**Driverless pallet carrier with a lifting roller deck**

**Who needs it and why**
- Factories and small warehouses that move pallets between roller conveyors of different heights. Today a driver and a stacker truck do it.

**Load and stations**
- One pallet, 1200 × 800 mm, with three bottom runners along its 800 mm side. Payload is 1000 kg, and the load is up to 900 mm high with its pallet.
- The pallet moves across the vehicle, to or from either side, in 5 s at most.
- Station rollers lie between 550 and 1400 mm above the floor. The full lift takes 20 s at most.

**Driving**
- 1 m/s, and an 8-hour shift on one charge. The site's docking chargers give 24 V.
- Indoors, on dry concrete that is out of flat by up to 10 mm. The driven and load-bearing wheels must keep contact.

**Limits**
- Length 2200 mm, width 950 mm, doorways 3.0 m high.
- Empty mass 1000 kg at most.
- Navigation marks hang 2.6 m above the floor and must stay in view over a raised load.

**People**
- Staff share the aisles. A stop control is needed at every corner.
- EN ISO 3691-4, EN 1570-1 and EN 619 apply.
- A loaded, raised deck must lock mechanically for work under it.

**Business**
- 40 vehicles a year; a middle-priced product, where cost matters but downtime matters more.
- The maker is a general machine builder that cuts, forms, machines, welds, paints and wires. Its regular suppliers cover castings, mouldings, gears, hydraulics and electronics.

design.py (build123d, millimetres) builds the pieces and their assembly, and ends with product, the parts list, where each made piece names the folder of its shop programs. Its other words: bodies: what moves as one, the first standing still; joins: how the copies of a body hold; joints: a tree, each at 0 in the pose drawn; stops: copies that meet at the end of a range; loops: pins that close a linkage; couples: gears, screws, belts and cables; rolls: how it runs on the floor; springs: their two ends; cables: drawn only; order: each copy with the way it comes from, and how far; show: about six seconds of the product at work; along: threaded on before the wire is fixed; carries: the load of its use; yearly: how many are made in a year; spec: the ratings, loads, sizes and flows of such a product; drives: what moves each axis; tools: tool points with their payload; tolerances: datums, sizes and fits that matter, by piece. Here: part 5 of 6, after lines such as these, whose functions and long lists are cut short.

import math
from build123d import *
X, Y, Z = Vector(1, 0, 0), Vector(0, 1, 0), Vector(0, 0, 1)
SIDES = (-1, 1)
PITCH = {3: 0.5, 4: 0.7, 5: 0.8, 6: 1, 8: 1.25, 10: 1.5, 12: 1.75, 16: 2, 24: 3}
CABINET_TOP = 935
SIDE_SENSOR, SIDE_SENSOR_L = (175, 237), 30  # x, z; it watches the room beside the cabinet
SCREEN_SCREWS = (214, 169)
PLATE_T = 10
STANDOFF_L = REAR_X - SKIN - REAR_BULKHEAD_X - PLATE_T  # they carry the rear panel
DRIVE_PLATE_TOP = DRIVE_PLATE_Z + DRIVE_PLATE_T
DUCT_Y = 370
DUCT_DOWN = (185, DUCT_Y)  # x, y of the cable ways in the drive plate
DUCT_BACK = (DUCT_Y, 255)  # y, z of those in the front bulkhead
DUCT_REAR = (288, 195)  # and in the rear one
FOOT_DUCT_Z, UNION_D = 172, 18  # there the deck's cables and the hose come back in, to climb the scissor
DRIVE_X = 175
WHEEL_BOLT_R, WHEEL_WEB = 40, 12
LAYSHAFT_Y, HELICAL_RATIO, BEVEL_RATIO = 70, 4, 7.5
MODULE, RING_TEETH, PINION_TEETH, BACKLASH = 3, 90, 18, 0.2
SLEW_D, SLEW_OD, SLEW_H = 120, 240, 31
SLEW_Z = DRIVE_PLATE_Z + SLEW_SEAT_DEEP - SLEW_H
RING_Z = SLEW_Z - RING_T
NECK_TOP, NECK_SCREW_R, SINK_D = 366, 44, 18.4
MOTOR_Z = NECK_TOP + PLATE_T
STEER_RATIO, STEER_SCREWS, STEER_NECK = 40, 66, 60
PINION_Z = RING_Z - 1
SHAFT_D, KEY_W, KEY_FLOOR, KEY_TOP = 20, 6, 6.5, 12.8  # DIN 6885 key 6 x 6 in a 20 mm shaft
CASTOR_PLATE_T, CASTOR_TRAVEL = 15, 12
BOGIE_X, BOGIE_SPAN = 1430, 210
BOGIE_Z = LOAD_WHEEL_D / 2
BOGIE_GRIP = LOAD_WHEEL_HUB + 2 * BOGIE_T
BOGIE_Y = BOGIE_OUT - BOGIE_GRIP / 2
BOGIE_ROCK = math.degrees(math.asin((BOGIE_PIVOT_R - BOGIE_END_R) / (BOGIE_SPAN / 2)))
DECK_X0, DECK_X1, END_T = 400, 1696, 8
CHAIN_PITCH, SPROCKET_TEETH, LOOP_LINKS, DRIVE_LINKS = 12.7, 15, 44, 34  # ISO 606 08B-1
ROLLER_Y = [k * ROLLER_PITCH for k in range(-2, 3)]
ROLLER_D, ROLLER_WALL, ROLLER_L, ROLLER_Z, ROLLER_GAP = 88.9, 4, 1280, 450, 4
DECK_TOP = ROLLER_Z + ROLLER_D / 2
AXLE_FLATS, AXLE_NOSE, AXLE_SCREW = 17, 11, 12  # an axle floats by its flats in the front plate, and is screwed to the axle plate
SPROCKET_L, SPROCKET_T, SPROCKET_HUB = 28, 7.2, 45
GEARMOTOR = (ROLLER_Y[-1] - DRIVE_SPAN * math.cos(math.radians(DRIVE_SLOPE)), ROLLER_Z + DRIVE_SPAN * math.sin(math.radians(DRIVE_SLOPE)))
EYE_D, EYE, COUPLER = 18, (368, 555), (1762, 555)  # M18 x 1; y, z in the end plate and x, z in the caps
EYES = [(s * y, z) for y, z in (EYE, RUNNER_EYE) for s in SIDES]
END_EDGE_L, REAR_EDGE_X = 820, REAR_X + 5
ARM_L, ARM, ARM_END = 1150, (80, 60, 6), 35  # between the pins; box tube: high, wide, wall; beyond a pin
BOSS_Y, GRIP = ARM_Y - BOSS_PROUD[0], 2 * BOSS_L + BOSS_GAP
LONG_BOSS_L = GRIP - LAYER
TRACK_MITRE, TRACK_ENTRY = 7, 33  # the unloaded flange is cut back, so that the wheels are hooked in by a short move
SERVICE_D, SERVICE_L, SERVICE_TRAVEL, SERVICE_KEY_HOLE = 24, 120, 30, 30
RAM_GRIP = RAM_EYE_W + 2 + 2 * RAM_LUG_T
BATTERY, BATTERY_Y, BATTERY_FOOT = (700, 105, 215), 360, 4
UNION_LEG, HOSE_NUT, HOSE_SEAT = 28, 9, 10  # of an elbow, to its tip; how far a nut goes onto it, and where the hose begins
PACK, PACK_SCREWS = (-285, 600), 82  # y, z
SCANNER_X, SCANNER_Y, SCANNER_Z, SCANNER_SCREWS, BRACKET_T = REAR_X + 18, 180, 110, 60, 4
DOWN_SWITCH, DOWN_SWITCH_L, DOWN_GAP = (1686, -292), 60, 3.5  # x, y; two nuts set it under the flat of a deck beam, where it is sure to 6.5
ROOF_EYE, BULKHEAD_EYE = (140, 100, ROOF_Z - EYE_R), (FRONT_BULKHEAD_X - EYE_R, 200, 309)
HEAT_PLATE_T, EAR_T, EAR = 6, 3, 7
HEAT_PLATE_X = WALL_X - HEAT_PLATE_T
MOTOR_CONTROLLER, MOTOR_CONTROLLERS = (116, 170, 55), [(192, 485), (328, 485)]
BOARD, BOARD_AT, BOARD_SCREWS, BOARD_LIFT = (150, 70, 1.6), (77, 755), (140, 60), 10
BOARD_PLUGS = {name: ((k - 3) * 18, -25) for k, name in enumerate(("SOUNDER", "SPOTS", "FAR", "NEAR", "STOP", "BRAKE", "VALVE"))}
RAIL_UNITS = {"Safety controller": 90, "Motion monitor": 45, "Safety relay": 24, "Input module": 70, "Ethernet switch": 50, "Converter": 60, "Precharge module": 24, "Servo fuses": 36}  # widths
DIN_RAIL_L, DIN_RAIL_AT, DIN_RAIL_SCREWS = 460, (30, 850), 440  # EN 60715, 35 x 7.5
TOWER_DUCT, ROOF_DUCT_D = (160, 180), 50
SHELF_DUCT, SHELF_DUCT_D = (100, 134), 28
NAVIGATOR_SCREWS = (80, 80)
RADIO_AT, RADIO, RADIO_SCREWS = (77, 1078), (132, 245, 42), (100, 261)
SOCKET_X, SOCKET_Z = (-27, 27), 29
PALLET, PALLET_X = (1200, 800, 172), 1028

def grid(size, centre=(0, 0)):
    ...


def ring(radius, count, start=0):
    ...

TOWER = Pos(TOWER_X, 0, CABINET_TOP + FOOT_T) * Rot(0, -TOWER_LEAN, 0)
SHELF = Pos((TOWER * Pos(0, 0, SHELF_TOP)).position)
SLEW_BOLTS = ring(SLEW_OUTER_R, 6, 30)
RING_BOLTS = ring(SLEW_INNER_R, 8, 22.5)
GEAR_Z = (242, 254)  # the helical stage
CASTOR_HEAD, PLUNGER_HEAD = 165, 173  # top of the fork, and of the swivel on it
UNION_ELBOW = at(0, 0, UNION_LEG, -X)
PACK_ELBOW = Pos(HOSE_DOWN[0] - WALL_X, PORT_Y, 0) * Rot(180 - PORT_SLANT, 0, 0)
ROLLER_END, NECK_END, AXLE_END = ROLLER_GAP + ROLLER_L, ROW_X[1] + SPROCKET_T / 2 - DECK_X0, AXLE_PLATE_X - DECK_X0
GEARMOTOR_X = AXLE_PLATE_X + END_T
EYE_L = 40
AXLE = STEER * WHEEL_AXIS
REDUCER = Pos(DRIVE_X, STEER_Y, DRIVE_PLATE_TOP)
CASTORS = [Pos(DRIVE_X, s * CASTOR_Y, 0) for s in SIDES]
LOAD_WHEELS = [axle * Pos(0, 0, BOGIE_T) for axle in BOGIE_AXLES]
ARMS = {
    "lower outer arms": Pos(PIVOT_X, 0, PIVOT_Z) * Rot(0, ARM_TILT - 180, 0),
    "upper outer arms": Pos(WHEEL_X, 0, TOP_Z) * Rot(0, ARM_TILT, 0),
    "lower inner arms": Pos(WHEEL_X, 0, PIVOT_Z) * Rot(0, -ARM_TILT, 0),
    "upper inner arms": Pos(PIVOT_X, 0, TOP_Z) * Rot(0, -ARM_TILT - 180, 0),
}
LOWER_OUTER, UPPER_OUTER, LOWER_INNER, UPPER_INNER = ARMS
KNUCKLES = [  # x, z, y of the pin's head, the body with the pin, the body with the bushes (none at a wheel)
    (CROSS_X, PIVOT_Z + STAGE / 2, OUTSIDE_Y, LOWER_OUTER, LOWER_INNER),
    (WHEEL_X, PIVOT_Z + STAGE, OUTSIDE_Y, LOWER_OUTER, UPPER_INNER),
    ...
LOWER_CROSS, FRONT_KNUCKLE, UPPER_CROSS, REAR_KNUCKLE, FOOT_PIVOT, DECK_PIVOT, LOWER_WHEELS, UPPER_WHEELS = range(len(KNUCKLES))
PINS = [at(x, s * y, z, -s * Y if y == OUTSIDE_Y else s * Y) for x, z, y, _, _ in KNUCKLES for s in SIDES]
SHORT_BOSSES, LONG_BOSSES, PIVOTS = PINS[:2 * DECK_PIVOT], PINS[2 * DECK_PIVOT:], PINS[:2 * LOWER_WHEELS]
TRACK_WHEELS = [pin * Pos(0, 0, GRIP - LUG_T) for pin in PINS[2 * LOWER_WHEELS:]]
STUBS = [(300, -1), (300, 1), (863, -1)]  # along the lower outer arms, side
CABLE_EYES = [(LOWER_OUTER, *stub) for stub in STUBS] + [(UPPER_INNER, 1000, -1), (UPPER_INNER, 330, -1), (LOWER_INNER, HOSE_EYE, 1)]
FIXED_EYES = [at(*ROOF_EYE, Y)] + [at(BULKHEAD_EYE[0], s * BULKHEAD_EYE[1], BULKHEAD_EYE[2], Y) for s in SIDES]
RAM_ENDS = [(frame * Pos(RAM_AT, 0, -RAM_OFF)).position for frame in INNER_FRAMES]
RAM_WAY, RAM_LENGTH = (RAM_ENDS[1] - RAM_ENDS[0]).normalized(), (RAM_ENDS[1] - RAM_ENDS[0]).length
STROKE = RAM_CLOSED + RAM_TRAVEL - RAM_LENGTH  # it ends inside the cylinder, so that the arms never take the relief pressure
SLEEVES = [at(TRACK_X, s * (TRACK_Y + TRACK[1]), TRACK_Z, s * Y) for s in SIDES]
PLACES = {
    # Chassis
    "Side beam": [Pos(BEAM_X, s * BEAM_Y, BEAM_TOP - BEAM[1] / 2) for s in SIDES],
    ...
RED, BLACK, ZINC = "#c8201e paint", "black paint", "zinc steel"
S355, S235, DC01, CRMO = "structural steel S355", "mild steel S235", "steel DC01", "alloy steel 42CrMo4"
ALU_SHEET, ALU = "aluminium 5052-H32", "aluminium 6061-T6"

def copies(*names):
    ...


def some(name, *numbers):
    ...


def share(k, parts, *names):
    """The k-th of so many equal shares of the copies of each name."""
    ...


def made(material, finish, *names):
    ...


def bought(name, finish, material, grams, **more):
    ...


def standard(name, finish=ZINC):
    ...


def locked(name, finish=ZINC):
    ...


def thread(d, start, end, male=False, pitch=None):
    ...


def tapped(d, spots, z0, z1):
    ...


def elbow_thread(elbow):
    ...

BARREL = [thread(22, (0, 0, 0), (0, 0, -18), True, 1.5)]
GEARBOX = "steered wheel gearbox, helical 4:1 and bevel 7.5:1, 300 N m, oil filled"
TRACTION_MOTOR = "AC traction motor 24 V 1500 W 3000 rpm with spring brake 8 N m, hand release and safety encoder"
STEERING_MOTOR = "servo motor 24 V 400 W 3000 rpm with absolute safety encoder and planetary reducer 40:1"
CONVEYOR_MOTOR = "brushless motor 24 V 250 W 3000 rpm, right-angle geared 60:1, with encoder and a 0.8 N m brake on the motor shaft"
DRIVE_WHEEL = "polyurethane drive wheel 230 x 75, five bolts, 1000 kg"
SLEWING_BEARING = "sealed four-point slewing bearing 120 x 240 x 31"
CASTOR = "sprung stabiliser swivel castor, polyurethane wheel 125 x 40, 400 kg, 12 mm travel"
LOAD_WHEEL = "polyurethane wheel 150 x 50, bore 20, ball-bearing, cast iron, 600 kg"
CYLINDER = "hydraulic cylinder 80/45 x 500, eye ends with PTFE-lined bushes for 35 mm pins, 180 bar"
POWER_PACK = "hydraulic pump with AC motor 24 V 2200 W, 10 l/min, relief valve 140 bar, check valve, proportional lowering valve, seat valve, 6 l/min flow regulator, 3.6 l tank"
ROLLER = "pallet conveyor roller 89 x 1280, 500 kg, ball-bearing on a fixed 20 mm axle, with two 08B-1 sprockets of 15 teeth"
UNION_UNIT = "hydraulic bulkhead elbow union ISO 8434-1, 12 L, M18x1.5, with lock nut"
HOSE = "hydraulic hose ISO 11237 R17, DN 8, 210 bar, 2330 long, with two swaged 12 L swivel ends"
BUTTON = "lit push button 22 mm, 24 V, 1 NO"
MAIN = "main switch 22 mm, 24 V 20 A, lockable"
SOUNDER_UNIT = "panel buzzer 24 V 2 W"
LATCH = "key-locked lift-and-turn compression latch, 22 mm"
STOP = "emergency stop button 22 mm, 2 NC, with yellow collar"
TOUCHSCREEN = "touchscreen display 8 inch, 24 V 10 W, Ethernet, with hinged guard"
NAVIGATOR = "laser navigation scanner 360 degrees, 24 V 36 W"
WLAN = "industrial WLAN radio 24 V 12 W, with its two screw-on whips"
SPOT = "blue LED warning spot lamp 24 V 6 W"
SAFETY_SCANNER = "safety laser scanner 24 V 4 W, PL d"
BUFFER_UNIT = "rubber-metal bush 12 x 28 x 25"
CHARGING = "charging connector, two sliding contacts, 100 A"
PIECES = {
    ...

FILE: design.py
    **dict.fromkeys(["Lower outer arm", "Upper outer arm", "Inner arm"], {"folder": "arm", "material": S355, "finish": BLACK}),
    **made(S355, BLACK, "Arm tie", "Arm yoke", "Pin boss", "Long boss", "Bush boss", "Cylinder lug", "Bogie cheek", "Motor plate"),
    **made(CRMO, ZINC, "Scissor pin", "Cylinder pin", "Wheel axle", "Track wheel"),
    **made("steel C45", "blackened steel", "Ring gear", "Steering pinion"),
    **made(ALU_SHEET, "aluminium", "Button plate", "Key plate", "Rating plate", "Levelling plate", "Electronics plate"),
    **made(ALU, "aluminium", "Levelling spacer"),
    **made("FR4", "green plastic", "Driver board"),
    # Drives and running gear
    "Gearbox housing": bought(GEARBOX, "grey paint", "cast iron", 17500, threads=tapped(8, RING_BOLTS, RING_Z, RING_Z - 18) + tapped(8, ring(NECK_SCREW_R, 4), NECK_TOP, NECK_TOP - 18)),
    "Gearbox bearing": bought(GEARBOX, "steel", "bearing steel 100Cr6", 270),
    "Gearbox seal": bought(GEARBOX, "black rubber", "rubber NBR", 15),
    "Gearbox input": bought(GEARBOX, "steel", CRMO, 900),
    "Gearbox layshaft": bought(GEARBOX, "steel", CRMO, 1100),
    "Gearbox output": bought(GEARBOX, "steel", CRMO, 3200, threads=tapped(10, ring(WHEEL_BOLT_R, 5), WHEEL_WEB, WHEEL_WEB + 14)),
    "Drive wheel rim": bought(DRIVE_WHEEL, "grey paint", "cast iron", 5000),
    "Drive wheel tyre": bought(DRIVE_WHEEL, "#7a4a1e rubber", "TPU", 1300),
    "Slewing bearing inner ring": bought(SLEWING_BEARING, "steel", CRMO, 3200),
    "Slewing bearing outer ring": bought(SLEWING_BEARING, "steel", CRMO, 3900, threads=tapped(12, SLEW_BOLTS, SLEW_H, 3)),
    "Traction motor": bought(TRACTION_MOTOR, "grey paint", S235, 9000),
    "Traction rotor": bought(TRACTION_MOTOR, "steel", S235, 4900),
    "Traction brake": bought(TRACTION_MOTOR, "blackened steel", S235, 2600),
    "Traction encoder": bought(TRACTION_MOTOR, "black plastic", ALU, 200),
    "Steering reducer": bought(STEERING_MOTOR, "blackened steel", S235, 2000),
    "Steering reducer shaft": bought(STEERING_MOTOR, "steel", CRMO, 1000, threads=tapped(8, [(0, 0)], PINION_Z - DRIVE_PLATE_TOP + 1, PINION_Z - DRIVE_PLATE_TOP + 22)),
    "Steering motor": bought(STEERING_MOTOR, BLACK, ALU, 1100),
    "Steering rotor": bought(STEERING_MOTOR, "steel", S235, 500),
    "Steering buffer": bought(BUFFER_UNIT, "black rubber", "rubber NR", 10),
    "Buffer sleeve": bought(BUFFER_UNIT, ZINC, S235, 27),
    "Castor mount": bought(CASTOR, ZINC, S235, 2500),
    "Castor spring": bought(CASTOR, "steel", "spring steel", 260),  # 80 N/mm, fitted with 570 N
    "Castor plunger": bought(CASTOR, ZINC, S235, 800),
    "Castor fork": bought(CASTOR, ZINC, S235, 2100),
    "Castor wheel": bought(CASTOR, "#7a4a1e rubber", "TPU", 1300),
    "Load wheel centre": bought(LOAD_WHEEL, "grey paint", "cast iron", 1779),
    "Load wheel tread": bought(LOAD_WHEEL, "#7a4a1e rubber", "polyurethane", 264),
    "Load wheel bearings": bought(LOAD_WHEEL, "steel", "bearing steel 100Cr6", 246),
    "Bogie bush": bought("wrapped PTFE-lined bush 40 x 44 x 12", "bronze", "phosphor bronze", 25),
    **dict.fromkeys(["Scissor bush", "Track wheel bush"], bought("wrapped PTFE-lined bush 30 x 34 x 25", "bronze", "phosphor bronze", 39)),
    "Service pin": bought("socket cap screw M24 x 120, fully threaded, class 12.9, with locking nylon patch", "blackened steel", CRMO, 560, threads=[thread(SERVICE_D, (0, 0, 0), (0, 0, -SERVICE_L), True)]),
    "Thrust washer": bought("PTFE-lined thrust washer 30.5 x 48 x 1.5", "bronze", "phosphor bronze", 13),
    "Cylinder barrel": bought(CYLINDER, BLACK, S355, 15376),
    "Cylinder rod": bought(CYLINDER, "chrome", "steel C45", 11061),
    "Cylinder bush": bought(CYLINDER, "bronze", "phosphor bronze", 55),
    "Bulkhead union": bought(UNION_UNIT, ZINC, S235, 150, threads=[thread(UNION_D, (0, 0, 0), (0, 0, -PLATE_T - 20), True, 1.5), elbow_thread(UNION_ELBOW)]),
    "Union nut": bought(UNION_UNIT, ZINC, S235, 12, threads=[thread(UNION_D, (0, 0, 0), (0, 0, 6), pitch=1.5)]),
    "Power pack": bought(POWER_PACK, BLACK, S235, 12500, threads=[thread(10, (0, s * PACK_SCREWS / 2, 0), (-20, s * PACK_SCREWS / 2, 0)) for s in SIDES] + [elbow_thread(PACK_ELBOW)]),
    "Oil tank": bought(POWER_PACK, "white plastic", "HDPE", 3400),  # with its oil
    "Pump hose": bought(HOSE, "black rubber", "rubber NBR", 620),
    "Hose end": bought(HOSE, ZINC, S235, 60, threads=[thread(UNION_D, (0, 0, -HOSE_NUT), (0, 0, 0), pitch=1.5)]),
    "Hose clip": bought("rubber-lined P-clip DIN 3016, 15 x 15", ZINC, S235, 12),
    "Rest pad": bought("polyurethane pad 50 x 40 x 8, 95 Shore A", "black rubber", "TPU", 19),
    "Roller tube": bought(ROLLER, BLACK, S235, 12500),
    "Roller axle": bought(ROLLER, "steel", "steel C45", 3400, threads=tapped(AXLE_SCREW, [(0, 0)], AXLE_END, AXLE_END - 22)),
    "Roller sprocket": bought(ROLLER, "steel", "steel C45", 70),
    "Wear strip": bought("self-adhesive polyamide wear strip 44 x 3, cut to 760", "white plastic", "PA6", 115),
    "Sprocket": bought("sprocket 08B-1, 15 teeth, bore 20, keyway 6", "steel", "steel C45", 341, threads=[thread(6, (SPROCKET_HUB / 2, 0, SPROCKET_L / 2), (SHAFT_D / 2, 0, SPROCKET_L / 2))]),
    "Roller chain": bought(f"roller chain 08B-1, simplex, {LOOP_LINKS} pitches", "blackened steel", "steel C45", 385),
    "Drive chain": bought(f"roller chain 08B-1, simplex, {DRIVE_LINKS} pitches", "blackened steel", "steel C45", 298),
    "Conveyor gearmotor": bought(CONVEYOR_MOTOR, BLACK, ALU, 3900),
    "Conveyor gearmotor shaft": bought(CONVEYOR_MOTOR, "steel", "steel C45", 800),
    # Controls, lamps and sensors
    "Push button": bought(BUTTON, "chrome", "PA6", 35, threads=BARREL),
    "White lens": bought(BUTTON, "white plastic", "PC", 2),
    "Green lens": bought(BUTTON, "#18b48c plastic", "PC", 2),
    "Blue lens": bought(BUTTON, "#1e50b4 plastic", "PC", 2),
    "Red lens": bought(BUTTON, "#b41414 plastic", "PC", 2),
    "Selector switch": bought("selector switch 22 mm, 24 V, three positions", "black plastic", "PA6", 40, threads=BARREL),
    "Key switch": bought("key switch 22 mm, 24 V, two positions", "black plastic", "PA6", 70, threads=BARREL),
    "Main switch": bought(MAIN, "#e6b414 plastic", "PA6", 110, threads=BARREL),
    "Main switch knob": bought(MAIN, "#b41414 plastic", "PA6", 25),
    "Sounder": bought(SOUNDER_UNIT, "black plastic", "ABS", 60, threads=BARREL),
    "Sounder cap": bought(SOUNDER_UNIT, "stainless steel", "stainless steel 304", 10),
    "Latch": bought(LATCH, "black plastic", "PA6-GF30", 70, threads=BARREL),
    "Latch cam": bought(LATCH, ZINC, S235, 25),
    "Emergency stop": bought(STOP, "#e6b414 plastic", "PA6", 55, threads=BARREL),
    "Emergency stop head": bought(STOP, "#b41414 plastic", "PA6", 15),
    "Touchscreen": bought(TOUCHSCREEN, "#b9c0cc plastic", "ABS", 1000, threads=tapped(4, grid(SCREEN_SCREWS), 0, 8)),
    "Touchscreen glass": bought(TOUCHSCREEN, "#cdd3e0 plastic", "glass", 95),
    "Touchscreen catch": bought(TOUCHSCREEN, "#50282d plastic", "ABS", 20),
    "Front label": bought("self-adhesive warning label 215 x 110", "white plastic", "PET", 10),
    "Side label": bought("self-adhesive label 86 x 56", "white plastic", "PET", 2),
    "Navigation scanner": bought(NAVIGATOR, "#7d91aa paint", ALU, 2200, threads=tapped(6, grid(NAVIGATOR_SCREWS), 0, 12)),
    "Navigation scanner window": bought(NAVIGATOR, "black plastic", "PC", 200),
    "Radio": bought(WLAN, BLACK, ALU, 1700, threads=[thread(16, (x, RADIO[1] / 2, SOCKET_Z), (x, RADIO[1] / 2 + 12, SOCKET_Z), True, 1.06) for x in SOCKET_X]),
    "Antenna": bought(WLAN, "#5a5a55 plastic", "ABS", 110, threads=[thread(16, (0, 0, -10), (0, 0, 0), pitch=1.06)]),
    "Side lamp": bought("LED side warning lamp 24 V 3 W", "#6e6e69 plastic", "PC", 90, threads=BARREL),
    "Spot lamp": bought(SPOT, BLACK, ALU, 450, threads=BARREL),
    "Spot lamp lens": bought(SPOT, "#1e28c8 plastic", "PC", 20),
    "Safety scanner": bought(SAFETY_SCANNER, "#e6b414 paint", ALU, 600, threads=tapped(6, grid((SCANNER_SCREWS, SCANNER_SCREWS)), 0, 10)),
    "Safety scanner window": bought(SAFETY_SCANNER, "black plastic", "PC", 70),
    "Safety camera": bought("3D time-of-flight safety camera 24 V 13 W", "black plastic", ALU, 520),
    "Side trip edge": bought(f"pressure-sensitive safety edge 30 x 14, self-adhesive, {DECK_X1 - DECK_X0} long, 24 V", "black rubber", "rubber EPDM", 400),
    "End trip edge": bought(f"pressure-sensitive safety edge 30 x 14, self-adhesive, {END_EDGE_L} long, 24 V", "black rubber", "rubber EPDM", 250),
    "Photo eye": bought("photoelectric sensor M18, 24 V", "black plastic", "PBT-GF30", 30, threads=[thread(EYE_D, (0, 0, 0), (0, 0, -EYE_L), True, 1)]),
    "Optical coupler": bought("optical data coupler M18, 24 V", "black plastic", "PBT-GF30", 30, threads=[thread(EYE_D, (0, 0, 0), (0, 0, -30), True, 1)]),
    "Limit switch": bought("flat inductive limit switch 24 V, range 5 mm", "black plastic", "PBT-GF30", 10),
    "Down switch": bought("inductive safety proximity sensor M18, flush, 24 V, range 8 mm", "nickel", "brass C360", 70, threads=[thread(EYE_D, (0, 0, 0), (0, 0, -DOWN_SWITCH_L), True, 1)]),
    "Side sensor": bought("ultrasonic safety sensor M18, 24 V, PL d, range 1.5 m, lobe 110 x 40 degrees", "blackened steel", "stainless steel 303", 45, threads=[thread(EYE_D, (0, 0, 0), (0, 0, -SIDE_SENSOR_L), True, 1)]),
    "Height encoder": bought("draw-wire absolute encoder 1250 mm, 24 V, CANopen", "aluminium", ALU, 450),
    "Wire anchor": bought("draw-wire end fitting with stud M4 x 6", "stainless steel", "stainless steel 303", 5, threads=[thread(4, (0, 0, 0), (0, 0, -6), True)]),
    # Supply and control
    "Battery": bought("lithium iron phosphate battery 24 V 140 Ah in a stepped steel case, with its own 200 A fuse, protection (BMS) with CANopen, and thermistor", "#3c4146 paint", S235, 34000),
    "Battery isolator": bought("battery isolator switch 48 V 300 A, lockable", "#b41414 plastic", "PA6-GF30", 380),
    "Service socket": bought("charging socket EN 1175, 80 A, keyed for 24 V, with shrouded contacts", "black plastic", "PA6-GF30", 280),
    "Charging block": bought(CHARGING, "black plastic", "PA6-GF30", 260),
    "Charging contact": bought(CHARGING, "copper", "copper", 90),
    "Motor controller": bought("AC motor controller 24 V 200 A with safe torque off and a current-regulated valve output, CANopen", "black plastic", ALU, 1100),
    "Servo drive": bought("servo drive 24 V 25 A, 50 A peak, with safe torque off, CANopen", "black plastic", ALU, 400),
    "Vehicle controller": bought("fanless vehicle computer 24 V 25 W", "aluminium", ALU, 1500),
    "Contactor": bought("DC contactor 24 V 250 A with mirror contact", "black plastic", "PA6-GF30", 450),
    "Main fuse": bought("fuse 250 A 80 V in covered holder, with 20 A tap fuse", "black plastic", "PA6-GF30", 200),
    "Safety controller": bought("safety controller 24 V 6 W for 35 mm rail", "#e6b414 plastic", "PA6", 400),
    "Motion monitor": bought("safe speed and position monitor for two encoders, 24 V 3 W, for 35 mm rail", "#e6b414 plastic", "PA6", 200),
    "Safety relay": bought("safety relay 24 V, two guided contacts 6 A, for 35 mm rail", "#e6b414 plastic", "PA6", 160),
    "Precharge module": bought("precharge relay 24 V with 10 ohm resistor and fuse, for 35 mm rail", "grey plastic", "PA6", 120),
    "Input module": bought("input and output module 24 V for 35 mm rail", "grey plastic", "PA6", 220),
    "Ethernet switch": bought("Ethernet switch 24 V 4 W for 35 mm rail", "grey plastic", "PA6", 250),
    "Converter": bought("isolated DC converter 24 V to 24 V 240 W for 35 mm rail", "aluminium", ALU, 600),
    "Servo fuses": bought("two fuses 10 x 38, 32 A, in a holder for 35 mm rail", "grey plastic", "PA6", 130),
    "Mounting rail": bought(f"top-hat rail EN 60715, 35 x 7.5 x {DIN_RAIL_L}", ZINC, S235, 140),
    "End clamp": bought("end clamp for 35 mm rail", "grey plastic", "PA6", 12, threads=tapped(4, [(0, 0)], 17, 7.5)),
    # Fasteners
    "End clamp screw": locked("ISO4026 M4x16"),
    **dict.fromkeys(["Panel nut", "Lamp nut"], bought("thin panel nut M22x1.5, hexagon 27, 3 thick, brass", "brass", "brass C360", 6, threads=[thread(22, (0, 0, 0), (0, 0, 3), pitch=1.5)])),
    **dict.fromkeys(["Sensor nut", "Side sensor nut", "Down switch nut"], bought("thin panel nut M18x1, hexagon 24, 4 thick, brass", "brass", "brass C360", 8, threads=[thread(EYE_D, (0, 0, 0), (0, 0, 4), pitch=1)])),
    "Board standoff": bought("brass board standoff M3 x 10, male and female", "brass", "brass C360", 2, threads=[thread(3, (0, 0, 0), (0, 0, -6), True), thread(3, (0, 0, BOARD_LIFT), (0, 0, BOARD_LIFT - 7.2))]),
    "Rear standoff": bought(f"male-female hexagon standoff M6 x {STANDOFF_L} + 10, 10 across flats, steel", ZINC, S235, 80, threads=[thread(6, (0, 0, 0), (0, 0, -10), True), thread(6, (0, 0, STANDOFF_L), (0, 0, STANDOFF_L - 14.4))]),
    "Axle circlip": bought("shaft circlip DIN 471 20 x 1.2, groove 19 x 1.3", "blackened steel", "spring steel", 1.3),
    "Pin circlip": bought("shaft circlip DIN 471 30 x 1.5, groove 28.6 x 1.6", "blackened steel", "spring steel", 3.3),
    "Bogie circlip": bought("shaft circlip DIN 471 40 x 1.75, groove 37.5 x 1.85", "blackened steel", "spring steel", 6),
    "Short key": bought("parallel key DIN6885 A 6 x 6 x 18, steel C45", "steel", "steel C45", 4.7),
    "Sprocket key": bought("parallel key DIN6885 A 6 x 6 x 25, steel C45", "steel", "steel C45", 6.7),
    "Pinion washer": bought("shaft end washer 28 x 8.4 x 5, hardened", ZINC, "steel C45", 22),
    **dict.fromkeys(["Cover clinch nut", "Radio clinch nut"], standard("CLINCH M4")),
    **dict.fromkeys(["Guide clinch nut", "Rear clinch nut", "Tower clinch nut", "Clip nut"], standard("CLINCH M5")),
    "Shelf grommet": bought("rubber grommet, hole 28, plate 8, bore 24", "black rubber", "rubber EPDM", 4),
    "Beam grommet": bought("rubber grommet, hole 25, plate 4, bore 21", "black rubber", "rubber EPDM", 3),
    "Plate grommet": bought("rubber grommet, hole 25, plate 8, bore 21", "black rubber", "rubber EPDM", 4),
    "Liner grommet": bought("rubber grommet, hole 25, plate 3, bore 21", "black rubber", "rubber EPDM", 3),
    **dict.fromkeys(["Foot grommet", "Rear grommet"], bought("rubber grommet, hole 44, plate 10, bore 40", "black rubber", "rubber EPDM", 6)),
    "Front grommet": bought("rubber grommet, hole 56, plate 10, bore 52", "black rubber", "rubber EPDM", 8),
    "Plate bush": bought("rubber cable bush, hole 56, length 20, bore 52", "black rubber", "rubber EPDM", 12),
    "Hose grommet": bought("rubber grommet, hole 32, plate 10, bore 28", "black rubber", "rubber EPDM", 4),
    "Hose bush": bought("rubber cable bush, hole 32, length 20, bore 28", "black rubber", "rubber EPDM", 7),
    "Eye grommet": bought("rubber cable bush, hole 38, length 20, bore 34", "black rubber", "rubber EPDM", 8),
    "Panel plug": bought(f"blanking plug, hole {SERVICE_KEY_HOLE}, plate 2", "#c8201e plastic", "TPE", 3),
    "Foot washer": standard("ISO7089 M10"),
    "Axle washer": standard("ISO7089 M12"),
    "Board washer": standard("ISO7089 M3"),
    "Foot bolt": locked("ISO4017 M10x25"),
    "Dowel": standard("ISO2338 8x30", "steel"),
    "Motor plate screw": locked("ISO10642 M8x25"),
    "Sprocket set screw": locked("ISO4026 M6x10", "blackened steel"),
    "Board screw": locked("ISO7380 M3x6"),
    **dict.fromkeys(["Button plate screw", "Touchscreen screw"], standard("ISO7380 M4x8 with locking nylon patch")),
    "Rail screw": locked("ISO7380 M4x6"),
    **dict.fromkeys(["Tower screw", "Guide screw", "Guard screw", "Charging screw", "Corner screw", "Liner screw"], locked("ISO7380 M5x10")),
    "Clip screw": locked("ISO7380 M5x6"),
    "Keeper screw": locked("ISO7380 M5x12"),
    **dict.fromkeys(["Panel screw", "Rear panel screw", "Hatch screw"], locked("ISO7380 M6x12")),
    "Pack screw": locked("ISO7380 M10x20"),
    **dict.fromkeys(["Radio screw", "Unit screw"], locked("ISO4762 M4x8")),
    **dict.fromkeys(["Switch screw", "Encoder screw"], locked("ISO4762 M4x12")),
    **dict.fromkeys(["Plate screw", "Bracket screw", "Scanner screw", "Camera screw", "Isolator screw", "Socket screw"], locked("ISO4762 M6x12")),
    **dict.fromkeys(["Navigation screw", "Gearmotor screw", "Battery screw"], locked("ISO4762 M6x16")),
    "Reducer screw": locked("ISO4762 M6x25"),
    "Motor screw": locked("ISO4762 M8x20"),
    "Pinion screw": locked("ISO4762 M8x25"),
    "Levelling screw": locked("ISO4762 M8x50"),
    "Ring gear screw": locked("ISO4762 M8x55"),
    **dict.fromkeys(["Wheel bolt", "Castor screw"], locked("ISO4762 M10x25")),
    "Pivot screw": locked("ISO4762 M12x25"),
    "Axle screw": locked("ISO4762 M12x30"),
    "Buffer screw": locked("ISO4762 M12x40"),
    "Slewing screw": locked("ISO4762 M12x45"),
    # The load
    "Pallet": bought("wooden pallet 1200 x 800", "pine", "pine", 22000, prop=True),
    "Carton": bought("empty pallet carton 1170 x 770 x 725", "#96693c paint", "card", 5000, prop=True),
    "Strap": bought("pallet strap 16 mm", "white plastic", "PP", 45, prop=True, flexible=True),
}

SIDE_NAMES = ("near", "far")
OUTER_ARMS = ("Lower outer arm", "Upper outer arm")
SIDE_PIECES = {LOWER_OUTER: copies(OUTER_ARMS[0]), UPPER_OUTER: copies(OUTER_ARMS[1]), LOWER_INNER: some("Inner arm", 1, 2), UPPER_INNER: some("Inner arm", 3, 4), "frame": copies("Chassis lug")}
FIXED_BOSSES, RAM_KEEPERS = copies("Pin boss", "Long boss"), copies("Keeper screw")[len(PINS):]
TIP_BUSHES, ROOT_BUSHES = copies("Scissor bush")[:len(PIVOTS)], copies("Scissor bush")[len(PIVOTS):]


def at_pins(knuckles, *kinds):
    """The near and far copies of each kind at those knuckles; a kind is a name, or a list in the order of the pins."""
    return [copy for kind in kinds for k in knuckles for copy in (copies(kind) if isinstance(kind, str) else kind)[2 * k:2 * k + 2]]


def pinned(body):
    return [k for k, knuckle in enumerate(KNUCKLES) if knuckle[3] == body]


def bushed(body):
    return [k for k, knuckle in enumerate(KNUCKLES) if knuckle[4] == body]


def eyes_of(body, name="Cable eye", first=1):
    return some(name, *(k for k, eye in enumerate(CABLE_EYES, first) if eye[0] == body))


def grommets_of(body):
    return eyes_of(body, "Eye grommet", len(FIXED_EYES) + 1)


def pivots_of(body):
    """The bosses, pins, bushes and cable eyes that move with a body."""
    return (at_pins(pinned(body), FIXED_BOSSES, "Scissor pin", "Keeper screw", "Thrust washer", "Pin circlip") + at_pins(bushed(body), "Bush boss", TIP_BUSHES, ROOT_BUSHES)
            + copies("Eye stub") * (body == LOWER_OUTER) + eyes_of(body) + grommets_of(body))


BODIES = {
    "frame": copies("Side beam"),
    "steered unit": copies("Gearbox housing", "Gearbox bearing", "Gearbox seal", "Ring gear", "Slewing bearing inner ring", "Ring gear screw", "Motor plate", "Motor plate screw", "Traction motor", "Traction brake", "Traction encoder", "Motor screw"),
    "drive wheel": copies("Gearbox output", "Drive wheel rim", "Drive wheel tyre", "Wheel bolt"),
    "layshaft": copies("Gearbox layshaft"),
    "traction rotor": copies("Traction rotor", "Gearbox input"),
    "pinion": copies("Steering reducer shaft", "Steering pinion", "Pinion washer", "Pinion screw", "Short key"),
    "steering rotor": copies("Steering rotor"),
    **{f"{side} plunger": share(k, 2, "Castor plunger") for k, side in enumerate(SIDE_NAMES)},
    **{f"{side} castor": share(k, 2, "Castor fork") for k, side in enumerate(SIDE_NAMES)},
    **{f"{side} castor wheel": share(k, 2, "Castor wheel") for k, side in enumerate(SIDE_NAMES)},
    **{f"{side} bogie": share(k, 2, "Bogie cheek", "Bogie bush", "Wheel axle", "Axle circlip", "Load wheel bearings") for k, side in enumerate(SIDE_NAMES)},  # only the bearings' inner rings stand still
    **{f"load wheel {k + 1}": share(k, 4, "Load wheel centre", "Load wheel tread") for k in range(4)},
    **{body: copies(OUTER_ARMS[k]) + share(k, 2, "Arm tie") + pivots_of(body) for k, body in enumerate((LOWER_OUTER, UPPER_OUTER))},
    **{body: share(k, 2, "Inner arm", "Arm yoke", "Cylinder lug", "Cylinder pin") + RAM_KEEPERS[k:k + 1] + pivots_of(body) for k, body in enumerate((LOWER_INNER, UPPER_INNER))},
    **{f"track wheel {k + 1}": share(k, 4, "Track wheel", "Track wheel bush") for k in range(4)},
    **{f"{side} service pin": share(k, 2, "Service pin") for k, side in enumerate(SIDE_NAMES)},
    "barrel": copies("Cylinder barrel") + some("Cylinder bush", 1),
    "rod": copies("Cylinder rod") + some("Cylinder bush", 2),
    "deck": copies("Deck beam", "Filler strip", "Front end plate", "Rear end plate", "Beam grommet", "Plate grommet", "Deck lug", "Track packer", "Landing plate", "Edge carrier", "Side trip edge", "End trip edge", "Rub rail",
                   "Guide face", "Guide cap", "Guide back", "Guide clinch nut", "Guide screw", "Guard tab", "Chain guard", "Guard cap", "Guard screw", "Wear strip", "Roller axle", "Axle post", "Axle plate", "Axle washer",
                   "Axle screw", "Roller chain", "Drive chain", "Conveyor gearmotor", "Gearmotor screw", "Photo eye", "Optical coupler", "Sensor nut", "Wire anchor") + some("Track", 3, 4) + pivots_of("deck"),
    "motor sprocket": copies("Conveyor gearmotor shaft", "Sprocket key", "Sprocket", "Sprocket set screw"),
    **{f"roller {k + 1}": share(k, 5, "Roller tube", "Roller sprocket") for k in range(5)},
    "load": copies("Pallet", "Carton", "Strap"),
}


def join(how, first, second):
    """Each copy of the longer list is joined to its share of the shorter."""
    first, second = (copies(side) if isinstance(side, str) else side for side in (first, second))
    count = max(len(first), len(second))
    return [[first[k * len(first) // count], second[k * len(second) // count], how] for k in range(count)]


WELDS = [
    ("Side beam", "Front bulkhead"), ("Side beam", "Rear bulkhead"), ("Outrigger", "Side beam"), ("Panel post", "Side beam"), ("Panel post", "Rear bulkhead"), ("Bulkhead rib", "Rear bulkhead"),
    ("Cheek", "Front bulkhead"), ("Cheek", "Drive plate"), ("Drive plate", "Front bulkhead"), ("Skirt", "Cheek"), ("Cabinet wall", "Drive plate"),
    ("Cabinet post", "Drive plate"), ("Cabinet post", "Roof plate"), ("Roof plate", "Cabinet wall"), ("Cover rail", "Cabinet post"), ("Chassis lug", "Pivot plate"),
    (some("Track", 1, 2), some("Outrigger", 1, 2, 4, 5)), ("Rest bracket", "Front bulkhead"), ("Rest bracket", "Drive plate"), ("Bogie pivot", "Side beam"), ("Bogie stop", "Side beam"),
    ("Service sleeve", some("Track", 1, 2)), ("Service sleeve", "Side beam"), ("Latch keeper", "Skirt"), ("Roof eye", "Roof plate"), ("Bulkhead eye", "Front bulkhead"), ("Cover hook", "Front cover"),
    ("Rest seat", copies("Rear bulkhead") * 2 + copies("Rest bracket")), ("Switch tab", "Rear bulkhead"), ("Foot tie", "Tower foot"),
    ("Trough post", some("Outrigger", 1, 3, 4, 6)), ("Trough arm", "Panel post"), ("Cable trough", "Trough post"), ("Cable trough", "Trough arm"),
    (copies("Near tower shell", "Far tower shell"), "Tower foot"), ("Tower liner", "Tower foot"), ("Tower liner", "Tower shelf"), ("Tower liner", "Tower back"),
    (copies("Near tower shell", "Far tower shell"), "Tower shelf"), (copies("Near tower shell", "Far tower shell"), "Tower back"),
    (copies(*OUTER_ARMS), "Arm tie"), ("Inner arm", some("Arm yoke", 1, 3)), ("Inner arm", some("Arm yoke", 2, 4)), ("Cylinder lug", some("Arm yoke", 1, 3)),
    (FIXED_BOSSES, [copy for knuckle in KNUCKLES for copy in SIDE_PIECES[knuckle[3]]]), ("Bush boss", [copy for knuckle in KNUCKLES[:DECK_PIVOT] for copy in SIDE_PIECES[knuckle[4]]]),
    ("Eye stub", [SIDE_PIECES[LOWER_OUTER][s > 0] for _, s in STUBS]), ("Cable eye", copies("Eye stub") + [SIDE_PIECES[body][s > 0] for body, _, s in CABLE_EYES[len(STUBS):]]),
    ("Deck beam", "Front end plate"), ("Deck beam", "Rear end plate"), ("Filler strip", "Deck beam"), ("Axle post", "Rear end plate"), ("Rub rail", copies("Guide face", "Rear end plate")),
    *[(name, some("Deck beam", 1, 4)) for name in ("Deck lug", "Track packer", "Edge carrier", "Landing plate")], ("Track packer", some("Track", 3, 4)), ("Landing plate", "Front end plate"),
    ("Guide face", "Front end plate"), ("Guide cap", "Front end plate"), ("Guide cap", "Guide face"), ("Guard tab", "Rear end plate"), ("Guard cap", "Chain guard"),
]
JOINS = [
    *[weld for pair in WELDS for weld in join("weld", *pair)],
    *join("press", "Scissor bush", copies("Bush boss", "Deck lug", "Bush boss")),
    *join("press", "Track wheel bush", "Track wheel"),
    *join("press", "Bogie bush", "Bogie cheek"),
    *join("press", "Wheel axle", some("Bogie cheek", 1, 3)),
    *join("press", "Cover clinch nut", "Front cover"),
    *join("press", "Guide clinch nut", "Guide back"),
    *join("press", "Rear clinch nut", "Rear panel"),
    *join("press", "Tower clinch nut", copies("Near tower shell", "Far tower shell")),
    *join("press", "Radio clinch nut", "Near tower shell"),
    *join("press", "Clip nut", some("Cable trough", 1)),
    *join("press", "Oil tank", "Power pack"),  # as sold, it is pushed over an O-ring and held by a band clamp
    *join("press", "Sounder cap", "Sounder"),
    *join("press", "Dowel", copies("Drive plate", "Roof plate", "Roof plate")),
    *join("snap", "Pin circlip", "Scissor pin"),
    *join("snap", "Axle circlip", "Wheel axle"),
    *join("snap", "Bogie circlip", "Bogie pivot"),
    *join("glue", "Rest pad", "Rest seat"),
    *join("glue", "Thrust washer", FIXED_BOSSES),
    *join("glue", "Side trip edge", "Edge carrier"),
    *join("glue", "End trip edge", copies("Guide back", "Chain guard")),
    *join("glue", "Wear strip", "Chain guard"),
    *join("glue", "Rating plate", "Hood"),
    *join("glue", "Front label", "Front cover"),
    *join("glue", "Side label", "Near side panel"),
    *join("tie", "Strap", "Pallet"),  # the straps are drawn tight and sealed
    *join("tie", "Strap", "Carton"),
]


def listed(vector):
    return [round(value, 4) for value in vector]


def joint(name, on_body, moves, point, axis, kind="hinge", **more):
    return {"name": name, "type": kind, "on": on_body, "moves": moves, "at": listed(point), "axis": listed(axis), **more}


def middle(k):
    return (KNUCKLES[k][0], 0, KNUCKLES[k][1])


SERVICE_TURN = 360 * SERVICE_TRAVEL / PITCH[SERVICE_D]

JOINTS = [
    joint("steering", "frame", "steered unit", (DRIVE_X, 0, SLEW_Z + SLEW_H / 2), Z, range=[-90, 90]),
    joint("traction", "steered unit", "drive wheel", AXLE.position, Y),
    joint("layshaft", "steered unit", "layshaft", (DRIVE_X, LAYSHAFT_Y, GEAR_Z[0]), Z),
    joint("traction rotor", "steered unit", "traction rotor", (DRIVE_X, 0, MOTOR_Z), Z),
    joint("pinion", "frame", "pinion", REDUCER.position, Z),
    joint("steering rotor", "frame", "steering rotor", REDUCER.position + Z * 140, Z),
    *[joint(f"{side} plunger", "frame", f"{side} plunger", place.position + Z * 200, Z, "slide", range=[0, CASTOR_TRAVEL]) for place, side in zip(CASTORS, SIDE_NAMES)],
    *[joint(f"{side} castor", f"{side} plunger", f"{side} castor", place.position + Z * CASTOR_HEAD, Z) for place, side in zip(CASTORS, SIDE_NAMES)],
    *[joint(f"{side} castor wheel", f"{side} castor", f"{side} castor wheel", place.position, Y) for place, side in zip(PLACES["Castor wheel"], SIDE_NAMES)],
    *[joint(f"{side} bogie", "frame", f"{side} bogie", (BOGIE_X, s * BOGIE_Y, BOGIE_Z), Y, range=[-BOGIE_ROCK, BOGIE_ROCK], holds_by="load") for s, side in zip(SIDES, SIDE_NAMES)],
    *[joint(f"load wheel {k + 1}", f"{SIDE_NAMES[k // 2]} bogie", f"load wheel {k + 1}", place.position, Y) for k, place in enumerate(LOAD_WHEELS)],
    joint("foot pivot", "frame", LOWER_OUTER, middle(FOOT_PIVOT), Y),
    joint("lower cross", LOWER_OUTER, LOWER_INNER, middle(LOWER_CROSS), Y),
    joint("front knuckle", LOWER_OUTER, UPPER_INNER, middle(FRONT_KNUCKLE), Y),
    joint("upper cross", UPPER_INNER, UPPER_OUTER, middle(UPPER_CROSS), Y),
    joint("deck pivot", UPPER_INNER, "deck", middle(DECK_PIVOT), Y),
    joint("cylinder pivot", LOWER_INNER, "barrel", RAM_ENDS[0], Y),
    joint("lift", "barrel", "rod", RAM_ENDS[0] + RAM_WAY * 670, RAM_WAY, "slide", range=[0, round(STROKE, 2)]),
    *[joint(f"track wheel {k + 1}", (LOWER_INNER, UPPER_OUTER)[k // 2], f"track wheel {k + 1}", place.position, Y) for k, place in enumerate(TRACK_WHEELS)],
    *[joint(f"{side} service pin", "frame", f"{side} service pin", place.position, -s * Y, "screw", pitch=PITCH[SERVICE_D], range=[0, SERVICE_TURN]) for place, s, side in zip(SLEEVES, SIDES, SIDE_NAMES)],
    joint("conveyor", "deck", "motor sprocket", (GEARMOTOR_X + 10, *GEARMOTOR), X),
    *[joint(f"roller {k + 1}", "deck", f"roller {k + 1}", (DECK_X1, y, ROLLER_Z), X) for k, y in enumerate(ROLLER_Y)],
    joint("pallet", "deck", "load", (PALLET_X, 0, DECK_TOP), Y, "slide", range=[-PALLET[1] / 4, PALLET[1] / 4], loose=True),  # the rollers carry it right off, onto a station that is no part of the vehicle
]
COUPLES = [
    {"follows": "layshaft", "drive": "traction", "ratio": BEVEL_RATIO, "between": copies("Gearbox layshaft", "Gearbox output"), "unit": True},
    {"follows": "traction rotor", "drive": "layshaft", "ratio": -HELICAL_RATIO, "between": copies("Gearbox input", "Gearbox layshaft"), "unit": True},
    {"follows": "pinion", "drive": "steering", "ratio": -RING_TEETH / PINION_TEETH, "between": copies("Steering pinion", "Ring gear")},
    {"follows": "steering rotor", "drive": "pinion", "ratio": STEER_RATIO, "between": copies("Steering rotor", "Steering reducer shaft"), "unit": True},
    {"follows": "roller 5", "drive": "conveyor", "between": ["Roller sprocket-10", "Sprocket-1"], "belt": "Drive chain-1"},
    *[{"follows": f"roller {k}", "drive": f"roller {k + 1}", "between": some("Roller sprocket", *(2 * n - 1 + k % 2 for n in (k, k + 1))), "belt": f"Roller chain-{k}"} for k in (4, 3, 2, 1)],
]


def put(what, way=Z, travel=100):
    return {"put": copies(what) if isinstance(what, str) else what, "from": listed(way), "travel": travel}


def lead(what, *moves):
    return {"put": what, "path": [listed(move) for move in moves]}


def axial(what, travel=60, sense=1, parts=(), via=()):
    """Steps that bring copies in along their own axes, with the other parts of their unit; via is the rest of the way out."""
    steps = {}
    for copy in copies(what) if isinstance(what, str) else what:
        name, number = copy.rsplit("-", 1)
        way = tuple(listed(Plane(PLACES[name][int(number) - 1]).z_dir * sense))
        steps.setdefault(way, []).extend([copy] + [f"{part}-{number}" for part in parts])
    return [lead(names, Vector(way) * travel, *via) if via else put(names, way, travel) for way, names in steps.items()]


def group(name, *steps):
    return {"group": name, "steps": list(steps)}


def pinning(*knuckles, wheels=(), via=()):
    return [*axial(at_pins(knuckles, "Scissor pin"), GRIP + 10, -1), *axial(at_pins(knuckles, "Keeper screw"), 15), *wheels, *axial(at_pins(knuckles, "Pin circlip"), 10, via=via)]


def fittings_of(body):
    """Bosses and eyes are welded in; then the frame is bored and coated, and gets its bushes and washers."""
    welded = copies("Eye stub") * (body == LOWER_OUTER) + eyes_of(body)
    bosses = at_pins(pinned(body), FIXED_BOSSES) + at_pins(bushed(body), "Bush boss")
    return [*[put(bosses[k::2], s * Y, LONG_BOSS_L) for k, s in enumerate(SIDES) if bosses], *[put([piece]) for piece in welded], *axial(grommets_of(body), 30),
            *axial(at_pins(bushed(body), TIP_BUSHES) + at_pins(pinned(body), "Thrust washer"), 30), *axial(at_pins(bushed(body), ROOT_BUSHES), 30, -1)]


def bogie_steps(k):
    """The axles are pressed in on the bench."""
    way, name, (outer, inner), (outer_bush, inner_bush) = -SIDES[k] * Y, f"{SIDE_NAMES[k]} bogie", share(k, 2, "Bogie cheek"), share(k, 2, "Bogie bush")
    return [
        group(name, put([outer]), put([outer_bush], way), put(share(k, 2, "Wheel axle"), -way), put(share(k, 2, "Load wheel centre", "Load wheel tread", "Load wheel bearings"), way),
              put([inner], way), put([inner_bush], way, 30), put(share(k, 2, "Axle circlip"), way, 10)),
        lead([f"@{name}"], way * (BOGIE_GRIP + 7.5), -Z * 200), put(share(k, 2, "Bogie circlip"), way, 10),
    ]


def wheel_step(k):
    return group(f"track wheel {k}", put(some("Track wheel", k)), *axial(some("Track wheel bush", k), 30, -1))


def roller_step(k):
    return lead(share(k, 5, "Roller tube", "Roller axle", "Roller sprocket"), X * (AXLE_NOSE + 0.5), (-Y, -Z, -Z, -Z, Y)[k] * 200)


def screwed(what, way, travel, screws):
    return [put(what, way, travel), *axial(screws)]


CHASSIS_STEPS = [
    group("cabinet frame", put("Drive plate"), put("Cabinet wall"), put("Cabinet post"), put("Cover rail", -X), put("Roof plate"), put("Roof eye", -X, 200)),  # the bearing's seat is faced now, while the underside is open
    group("near trough", put(some("Cable trough", 1)), *axial("Clip nut", 10)),
    put("Front bulkhead"), put("Side beam", X), put("Rear bulkhead", X), put("Bulkhead rib", X), put("Outrigger"), put("Panel post"), put(some("Track", 1, 2)), put("Service sleeve"), *axial("Bogie pivot"), put("Bogie stop"),
    put("Trough post"), put("Trough arm"), put(["@near trough"] + some("Cable trough", 2)), put("Switch tab", X), put("Bulkhead eye", -X), put("Cheek", -X), put(["@cabinet frame"]),
    put("Rest bracket", X), put("Rest seat"), put("Skirt", -X), put("Latch keeper"), put("Rest pad"),
    group("foot pivots", put("Pivot plate"), put("Chassis lug", -X), *fittings_of("frame")), *screwed(["@foot pivots"], -X, 30, "Pivot screw"),
    *axial(some("Eye grommet", 1), 30, via=[-Z * 40, -X * 150]), *axial(some("Eye grommet", 2, 3) + copies("Plate bush", "Front grommet", "Rear grommet", "Hose bush", "Hose grommet"), 30),
    *bogie_steps(0), *bogie_steps(1), *axial("Service pin", SERVICE_L + 10), *axial("Bulkhead union", 40), *axial("Union nut", 30),
    *screwed(copies("Castor mount", "Castor spring", "Castor plunger", "Castor fork", "Castor wheel"), -Z, 340, "Castor screw"),
]
DRIVE_STEPS = [
    group("drive unit", put(copies("Gearbox housing", "Gearbox bearing", "Gearbox seal", "Gearbox input", "Gearbox layshaft", "Gearbox output")), put("Ring gear"),
          *screwed(copies("Slewing bearing inner ring", "Slewing bearing outer ring"), Z, 100, "Ring gear screw"), *screwed(copies("Drive wheel rim", "Drive wheel tyre"), -Y, 100, "Wheel bolt")),
    put(["@drive unit"], -Z, 380), *axial(some("Dowel", 1), 60, via=[-X * 260]), *axial("Slewing screw"),
    group("electronics", put("Electronics plate"), *screwed(copies("Motor controller", "Servo drive", "Vehicle controller", "Contactor", "Main fuse"), -X, 30, "Unit screw"),
          *screwed("Mounting rail", -X, 30, "Rail screw"), *[put(name, Y, 400) for name in RAIL_UNITS], put(some("End clamp", 1), -Y), put(some("End clamp", 2), Y), *axial("End clamp screw"), *axial("Board washer", 10), *axial("Board standoff"), *screwed("Driver board", -X, 80, "Board screw")),
    put(["@electronics"], Y, 700), *axial("Plate screw"),
    group("steering drive", put(copies("Steering reducer", "Steering reducer shaft", "Steering motor", "Steering rotor")), put("Short key", Y, 10)),
    lead(["@steering drive"], Z * 80, -X * 20, Y * 60, -X * 250), *axial("Reducer screw", 280), put("Steering pinion", -Z, 30), *axial("Pinion washer", 10), *axial("Pinion screw"),
    *axial("Limit switch", 150), *axial("Switch screw", 150), *axial("Steering buffer", 30, parts=["Buffer sleeve"]), *axial("Buffer screw"), *screwed("Motor plate", Z, 30, "Motor plate screw"),
    lead(copies("Traction motor", "Traction rotor", "Traction brake", "Traction encoder"), Z * 45, -X * 300), *axial("Motor screw", 260, via=[-X * 300]),
    *screwed("Battery isolator", -X, 150, "Isolator screw"), put("Service socket", -X, 150), *axial("Socket screw", 90, via=[-X * 250]),
    *screwed("Hatch", X, 30, "Hatch screw"), put("Height encoder", Z, 250), *axial("Encoder screw", 80, via=[Z * 250]),
]
SCISSOR_STEPS = [
    *[group(body, put(some("Arm tie", k + 1)), put(some(OUTER_ARMS[k], 1), -Y), put(some(OUTER_ARMS[k], 2), Y), *fittings_of(body)) for k, body in enumerate((LOWER_OUTER, UPPER_OUTER))],
    *[group(body, put(some("Arm yoke", 2 * k + 1)), put(share(k, 2, "Cylinder lug"), (X, -X)[k]), put(some("Inner arm", 2 * k + 1), -Y), put(some("Arm yoke", 2 * k + 2)), put(some("Inner arm", 2 * k + 2), Y), *fittings_of(body)) for k, body in enumerate((LOWER_INNER, UPPER_INNER))],
    *[wheel_step(k) for k in range(1, 5)],
    group("scissor", put([f"@{LOWER_OUTER}"]), put([f"@{LOWER_INNER}"], -Plane(ARMS[LOWER_INNER]).x_dir, ARM_L + 150), put(copies("Cylinder barrel", "Cylinder rod", "Cylinder bush"), Z, 300), put([f"@{UPPER_INNER}"], Z, 300),
          *[lead(some("Cylinder pin", k), -Y * (RAM_GRIP + 2), s * Z * 100) for k, s in enumerate(SIDES, 1)], *[put([screw], -Y, 15) for screw in RAM_KEEPERS],
          put([f"@{UPPER_OUTER}"], -Plane(ARMS[UPPER_OUTER]).x_dir, ARM_L + 150),
          *pinning(LOWER_CROSS, FRONT_KNUCKLE, UPPER_CROSS, REAR_KNUCKLE),
          *pinning(LOWER_WHEELS, UPPER_WHEELS, wheels=[put([f"@track wheel {k + 1}"], SIDES[k % 2] * Y, 40) for k in range(4)])),
    lead(["@scissor"], -X * TRACK_ENTRY, Z * 400), *pinning(FOOT_PIVOT),
]
SUPPLY_STEPS = [
    put("Hood", Z, 950), *axial("Side sensor"), *axial("Side sensor nut", 30), put("Rating plate", Z, 20),
    lead(copies("Power pack", "Oil tank"), -Y * 33, -X * 320), *axial("Pack screw"),  # it passes the front opening with the hood on
    *screwed("Hose clip", -Y, 30, "Clip screw"), *axial("Hose end", 20),
    {"put": copies("Pump hose"), "in_place": "threaded"},  # it is drawn through its grommets with its ends on, and the clips are then closed round it
    put("Down switch"), *axial("Down switch nut", 50),
    *screwed("Scanner bracket", X, 30, "Bracket screw"), *screwed(copies("Safety scanner", "Safety scanner window"), X, 150, "Scanner screw"),
]
DECK_STEPS = [
    group("chain guard", put("Chain guard"), put(some("Guard cap", 1), -Y), put(some("Guard cap", 2), Y), put("Wear strip", Z, 20), put(some("End trip edge", 2), -Z), *axial("Optical coupler"), *axial(copies("Sensor nut")[len(EYES):])),
    group("guide back", put("Guide back"), *axial("Guide clinch nut", 10), put(some("End trip edge", 1), -Z)),
    group("conveyor drive", put("Axle plate"), put(some("Plate grommet", 2), X), *screwed(copies("Conveyor gearmotor", "Conveyor gearmotor shaft"), X, 100, "Gearmotor screw"), *axial("Sprocket key", 10),
          put("Sprocket", -X), *axial("Sprocket set screw", 15)),
    group("deck", put("Front end plate"), put("Deck beam", X), put("Rear end plate", X), put("Filler strip"), put(copies("Deck lug", "Track packer", "Edge carrier"), -Z), put("Landing plate", -Z), put(some("Track", 3, 4), -Z),
          put(copies("Guard tab", "Axle post"), X), put("Guide face"), put(some("Guide cap", 1), -Y), put(some("Guide cap", 2), Y), put("Rub rail", Z, 200),
          *fittings_of("deck"), put("Beam grommet", -Z), put(some("Plate grommet", 1), X), *axial("Wire anchor", 10), *[roller_step(k) for k in range(5)], put("Side trip edge", -Z),
          *axial("Photo eye"), *axial(copies("Sensor nut")[:len(EYES)]), put(["@conveyor drive"], X), *axial("Axle washer", 10), *axial("Axle screw"),
          {"put": copies("Roller chain", "Drive chain"), "in_place": "wound"},  # each is laid round its sprockets and closed with a connecting link
          *screwed(["@chain guard"], X, 250, "Guard screw")),
    lead(["@deck"], X * TRACK_ENTRY, Z * 700), *pinning(DECK_PIVOT, via=[-X * 150]), *screwed(["@guide back"], Z, 700, "Guide screw"),
    *[step for k, s in enumerate(SIDES) for step in (put(some("Battery tray", k + 1), s * Y, 200), put(some("Battery", k + 1), s * Y, 250),
                                                     *axial(share(k, 2, "Battery screw"), 232, via=[s * Y * 150]))],  # the screws pass between pack and deck
]
COVER_STEPS = [
    group("near shell", put("Near tower shell"), *axial(share(0, 2, "Tower clinch nut") + copies("Radio clinch nut"), 10)),
    group("far shell", put("Far tower shell"), *axial(share(1, 2, "Tower clinch nut"), 10)),
    group("tower", put("Tower foot"), put("Foot tie"), put("Tower liner"), put("Tower shelf"), put(["@near shell"], -Y), put(["@far shell"], Y), put("Tower back", X),
          put("Shelf grommet", Z, 300), put("Foot grommet", -Z, 30), *axial("Liner grommet", 15), *axial("Liner screw", 15), *screwed("Safety camera", -X, 150, "Camera screw"),
          *axial("Side lamp"), *axial("Spot lamp", parts=["Spot lamp lens"]), *axial("Lamp nut", 20), *screwed("Radio", -Y, 100, "Radio screw"), *axial("Antenna"),
          group("navigation", put("Levelling plate"), *axial("Navigation scanner", parts=["Navigation scanner window"]), *axial("Navigation screw")),
          *axial("Levelling spacer"), *screwed(["@navigation"], Z, 300, "Levelling screw"), *screwed("Tower front", -X, 100, "Tower screw")),
    put(["@tower"]), *axial(some("Dowel", 2, 3), 40), *axial("Foot washer", 20), *axial("Foot bolt", 30),
    put("Near side panel", -Y), put("Far side panel", Y), *axial("Panel screw"), *axial("Panel plug", 10), put("Side label", -Y), *axial("Rear standoff"),
    group("rear panel", put("Rear panel"), *axial("Rear clinch nut", 10), *axial("Corner plate", 10), *axial("Corner screw"), *axial(some("Emergency stop", 3, 4), parts=["Emergency stop head"]), *axial(copies("Panel nut")[-2:]), *screwed(copies("Charging block", "Charging contact"), X, 30, "Charging screw")),
    *screwed(["@rear panel"], X, 200, "Rear panel screw"),
    group("front cover", put("Front cover"), put("Cover hook", X), *axial("Cover clinch nut"), put(copies("Button plate", "Key plate", "Front label"), -X), *axial("Button plate screw"),
          put(copies("Push button", "White lens", "Green lens", "Blue lens", "Red lens", "Selector switch", "Key switch", "Main switch", "Main switch knob", "Sounder", "Sounder cap", "Latch"), -X),
          *axial(some("Emergency stop", 1, 2), parts=["Emergency stop head"]), *axial(copies("Panel nut")[:-2]),
          *screwed(copies("Touchscreen", "Touchscreen glass", "Touchscreen catch"), -X, 100, "Touchscreen screw")),
    lead(["@front cover"], Z * 30, -X * 200), lead(copies("Latch cam"), X * 20, -Z * 220),  # the cams stay on their latches and are turned shut by the handles
    group("load", put("Pallet"), put("Carton"), {"put": copies("Strap"), "in_place": "tied"}), put(["@load"], -Y, 900),
]

# Supply rails
#   Battery, 24 V, 250 A: two packs in parallel, each with a fuse of its own, through the lockable isolator, the 250 A fuse and
#     two contactors in series, to the traction controller (100 A, 190 peak) and the pump controller (130 A). These leads and each
#     phase of both motors are thin-walled cable of 35 mm2. The precharge module fills the drives before the contactors close.
#   Charging, 24 V, 100 A: from the contacts through the third contactor to the load side of that fuse; the contacts are
#     dead unless the vehicle is docked. A service socket behind the front cover lies on the packs' side of that contactor:
#     a hand charger there wakes and charges packs that have cut off, with no help from the logic.
#   Servo, 24 V, 2 x 32 A: from behind the contactors through the servo fuses to the steering drive (20 A) and the
#     conveyor drive (13 A).
#   Logic, 24 V, 10 A: from the 20 A tap fuse through main switch and converter to computer, safety controller, input module,
#     Ethernet switch and driver board. Their cables to sensors, touchscreen, radio and drives carry it in two more cores.
# Drivers and inputs
#   Traction motor: traction controller. Pump motor and proportional lowering valve: pump controller.
#   Steering motor: first servo drive. Conveyor motor, brake and encoder: second servo drive, by the deck cable.
#   Traction and steering encoders: motion monitor, which hands each count on, to the traction controller and the first servo drive.
#   Sounder, spots, each side lamp, traction brake and seat valve: the six outputs of the driver board, switched by the input
#     module. Only brake and seat valve lie behind the safety relay, so the warnings go on during a stop.
#   Stop buttons, key switch, safety scanners, safety camera, side sensors, trip edges, steering and deck-down switches: safety controller.
#   Buttons, selectors, couplers, precharge relay and the charging contactor's coil: input module.
#   CANopen: both packs' BMS, height encoder, computer, both controllers, both servo drives, input module.
#   Touchscreen, navigation scanner and radio: Ethernet switch.
# Stops
#   A scanner, the camera, a side sensor or too high a speed makes the drives ramp down; then the safety controller takes their torque off and
#     drops the safety relay, which closes brake and seat valve. A stop button opens both contactors too. A trip edge shuts the
#     seat valve at once.
#   The scanners watch the load end, the camera the floor ahead of the cabinet, and each side sensor the 500 mm beside it into
#     which the cabinet swings in a turn. The motion monitor switches their fields, and holds the vehicle to 0.3 m/s with the
#     cabinet ahead, in tight turns and with the deck up.
#   Lift and traction are free only while both runner eyes are covered (pallet centred) or both are clear (deck empty).
#   The flow regulator holds the sinking deck under 90 mm/s; for the last 200 mm it creeps at 15 mm/s, and the sounder warns.


def cable(d, finish, *way, bend=None):
    """A cable along corner points, with bends of 3.3 diameters; a body's name says what the points after it move with."""
    body, bodies, corners = "frame", [], []
    for item in way:
        if isinstance(item, str):
            body = item
        else:
            bodies.append(body)
            corners.append(Vector(item))
    runs = [(b - a).normalized() for a, b in zip(corners, corners[1:])]
    points = [(bodies[0], corners[0], runs[0])]
    for body, corner, before, after in zip(bodies[1:], corners[1:], runs, runs[1:]):
        back = (bend or 3.3 * d) * math.tan(math.radians(before.get_angle(after)) / 2)
        points += [(body, corner - before * back, before), (body, corner + after * back, after)]
    points.append((bodies[-1], corners[-1], runs[-1]))
    kept = [point for k, point in enumerate(points) if k in (0, len(points) - 1) or (point[1] - points[k - 1][1]).length > 3]
    return {"d": d, "finish": finish, "through": [[body, listed(point), listed(run)] for body, point, run in kept]}


def spot_on(name, *local, k=0):
    return (PLACES[name][k] * Pos(*local)).position


def stud(size, spot, along_y, d=10):
    """Where a cable's lug lies on a stud."""
    return Vector(HEAT_PLATE_X - size[2] - 12 - d / 2, spot[0] + along_y, spot[1])


def socket(size, spot, along_y, out=30):
    """A unit's socket, and the first corner before it."""
    end = Vector(HEAT_PLATE_X - size[2] - 10, spot[0] + along_y, spot[1] + 2 * EAR + 12 - size[1] / 2)
    return [end, end - X * out]


def controller_socket(spot, k, out=30, along_y=0):
    """Its four sockets: bus in, bus out, torque off and logic supply, encoder or valve."""
    return socket(MOTOR_CONTROLLER, spot, (k - 1.5) * MOTOR_CONTROLLER[0] / 4.5 + along_y, out)


def terminal(name, along_y, row=1, out=25):
    end = spot_on(name, -along_y, row * 33, 62)
    return [end, end - X * out]


def board_terminal(plug, out=90):
    end = spot_on("Driver board", *BOARD_PLUGS.get(plug, plug), BOARD[2])
    return [end, end - X * out]


def ducts(side, y, z):
    """Corners of a lane from the cabinet down through the drive plate and back through the front bulkhead."""
    return [(DUCT_DOWN[0] + z, side * DUCT_Y + y, 400), (DUCT_DOWN[0] + z, side * DUCT_Y + y, DUCT_BACK[1] + z)]


def along_trough(y, z, end_x):
    """A lane through the inner half of the near ducts, and along the floor of the near trough."""
    rear = (y - DUCT_REAR[0], DUCT_REAR[1] + z)
    return [ducts(-1, y + LANE_SHIFT, z)[1], (385, y + LANE_SHIFT - DUCT_Y, DUCT_BACK[1] + z), (TROUGH_MOUTH, *rear), (end_x, *rear)]


def to_rear(start, y, z, end_x):
    """From a terminal over the power pack, into such a lane."""
    x = DUCT_DOWN[0] + z
    return [start, (x, start.Y, start.Z), (x, -328, 872 - y), (x, y + LANE_SHIFT - DUCT_Y, 830), *along_trough(y, z, end_x)]


def from_far_pack(plug_z, y, z):
    return [(PLUG_X, BATTERY_Y, plug_z), (400, DUCT_Y + y, DUCT_BACK[1] + z), *reversed(ducts(1, y, z))]


def from_near_pack(plug_z, duct, turn_x, eye, lane):
    """Through the outer half of the near duct, and across in front of the bulkhead by its two eyes; the lanes are offsets there."""
    y, z, x, high = duct[0] - DUCT_Y, DUCT_BACK[1] + duct[1], BULKHEAD_EYE[0] + eye[0], BULKHEAD_EYE[2] + eye[1]
    foot = ducts(1, *lane)[0]
    return [(PLUG_X, -BATTERY_Y, plug_z), (425, -BATTERY_Y, plug_z), (392, y, z), (turn_x, y, z), (turn_x, 27 + y, high), (x, -260, high), (x, 290, high), (*foot[:2], 282), foot]


def to_tower(side, x, y, top):
    """Up through the roof and one column."""
    foot = Vector(TOWER_DUCT[0] + x, side * (TOWER_DUCT[1] + y), CABINET_TOP + 40)
    return [(foot.X, foot.Y, 895), foot, in_tower(SHELF_DUCT[0] + x / 2, side * (SHELF_DUCT[1] + y / 2), top)]


def from_board(plug):
    end, corner = board_terminal(plug, 72)
    return [end, corner, (corner.X, corner.Y, 860)]


def to_drive_unit(x, z, y):
    """Through the roof eye, and down the steering axis with room to twist."""
    return [(ROOF_EYE[0] + x, 160, ROOF_EYE[2] + z), (ROOF_EYE[0] + x, y + 10, ROOF_EYE[2] + z), (DRIVE_X + x - 10, y, 790), "steered unit"]


def in_tower(*point):
    return (TOWER * Pos(*point)).position


def on_arm(body, reach, y, off):
    return (ARMS[body] * Pos(reach, y, off)).position


def on_shelf(*point):
    return (SHELF * Pos(*point)).position
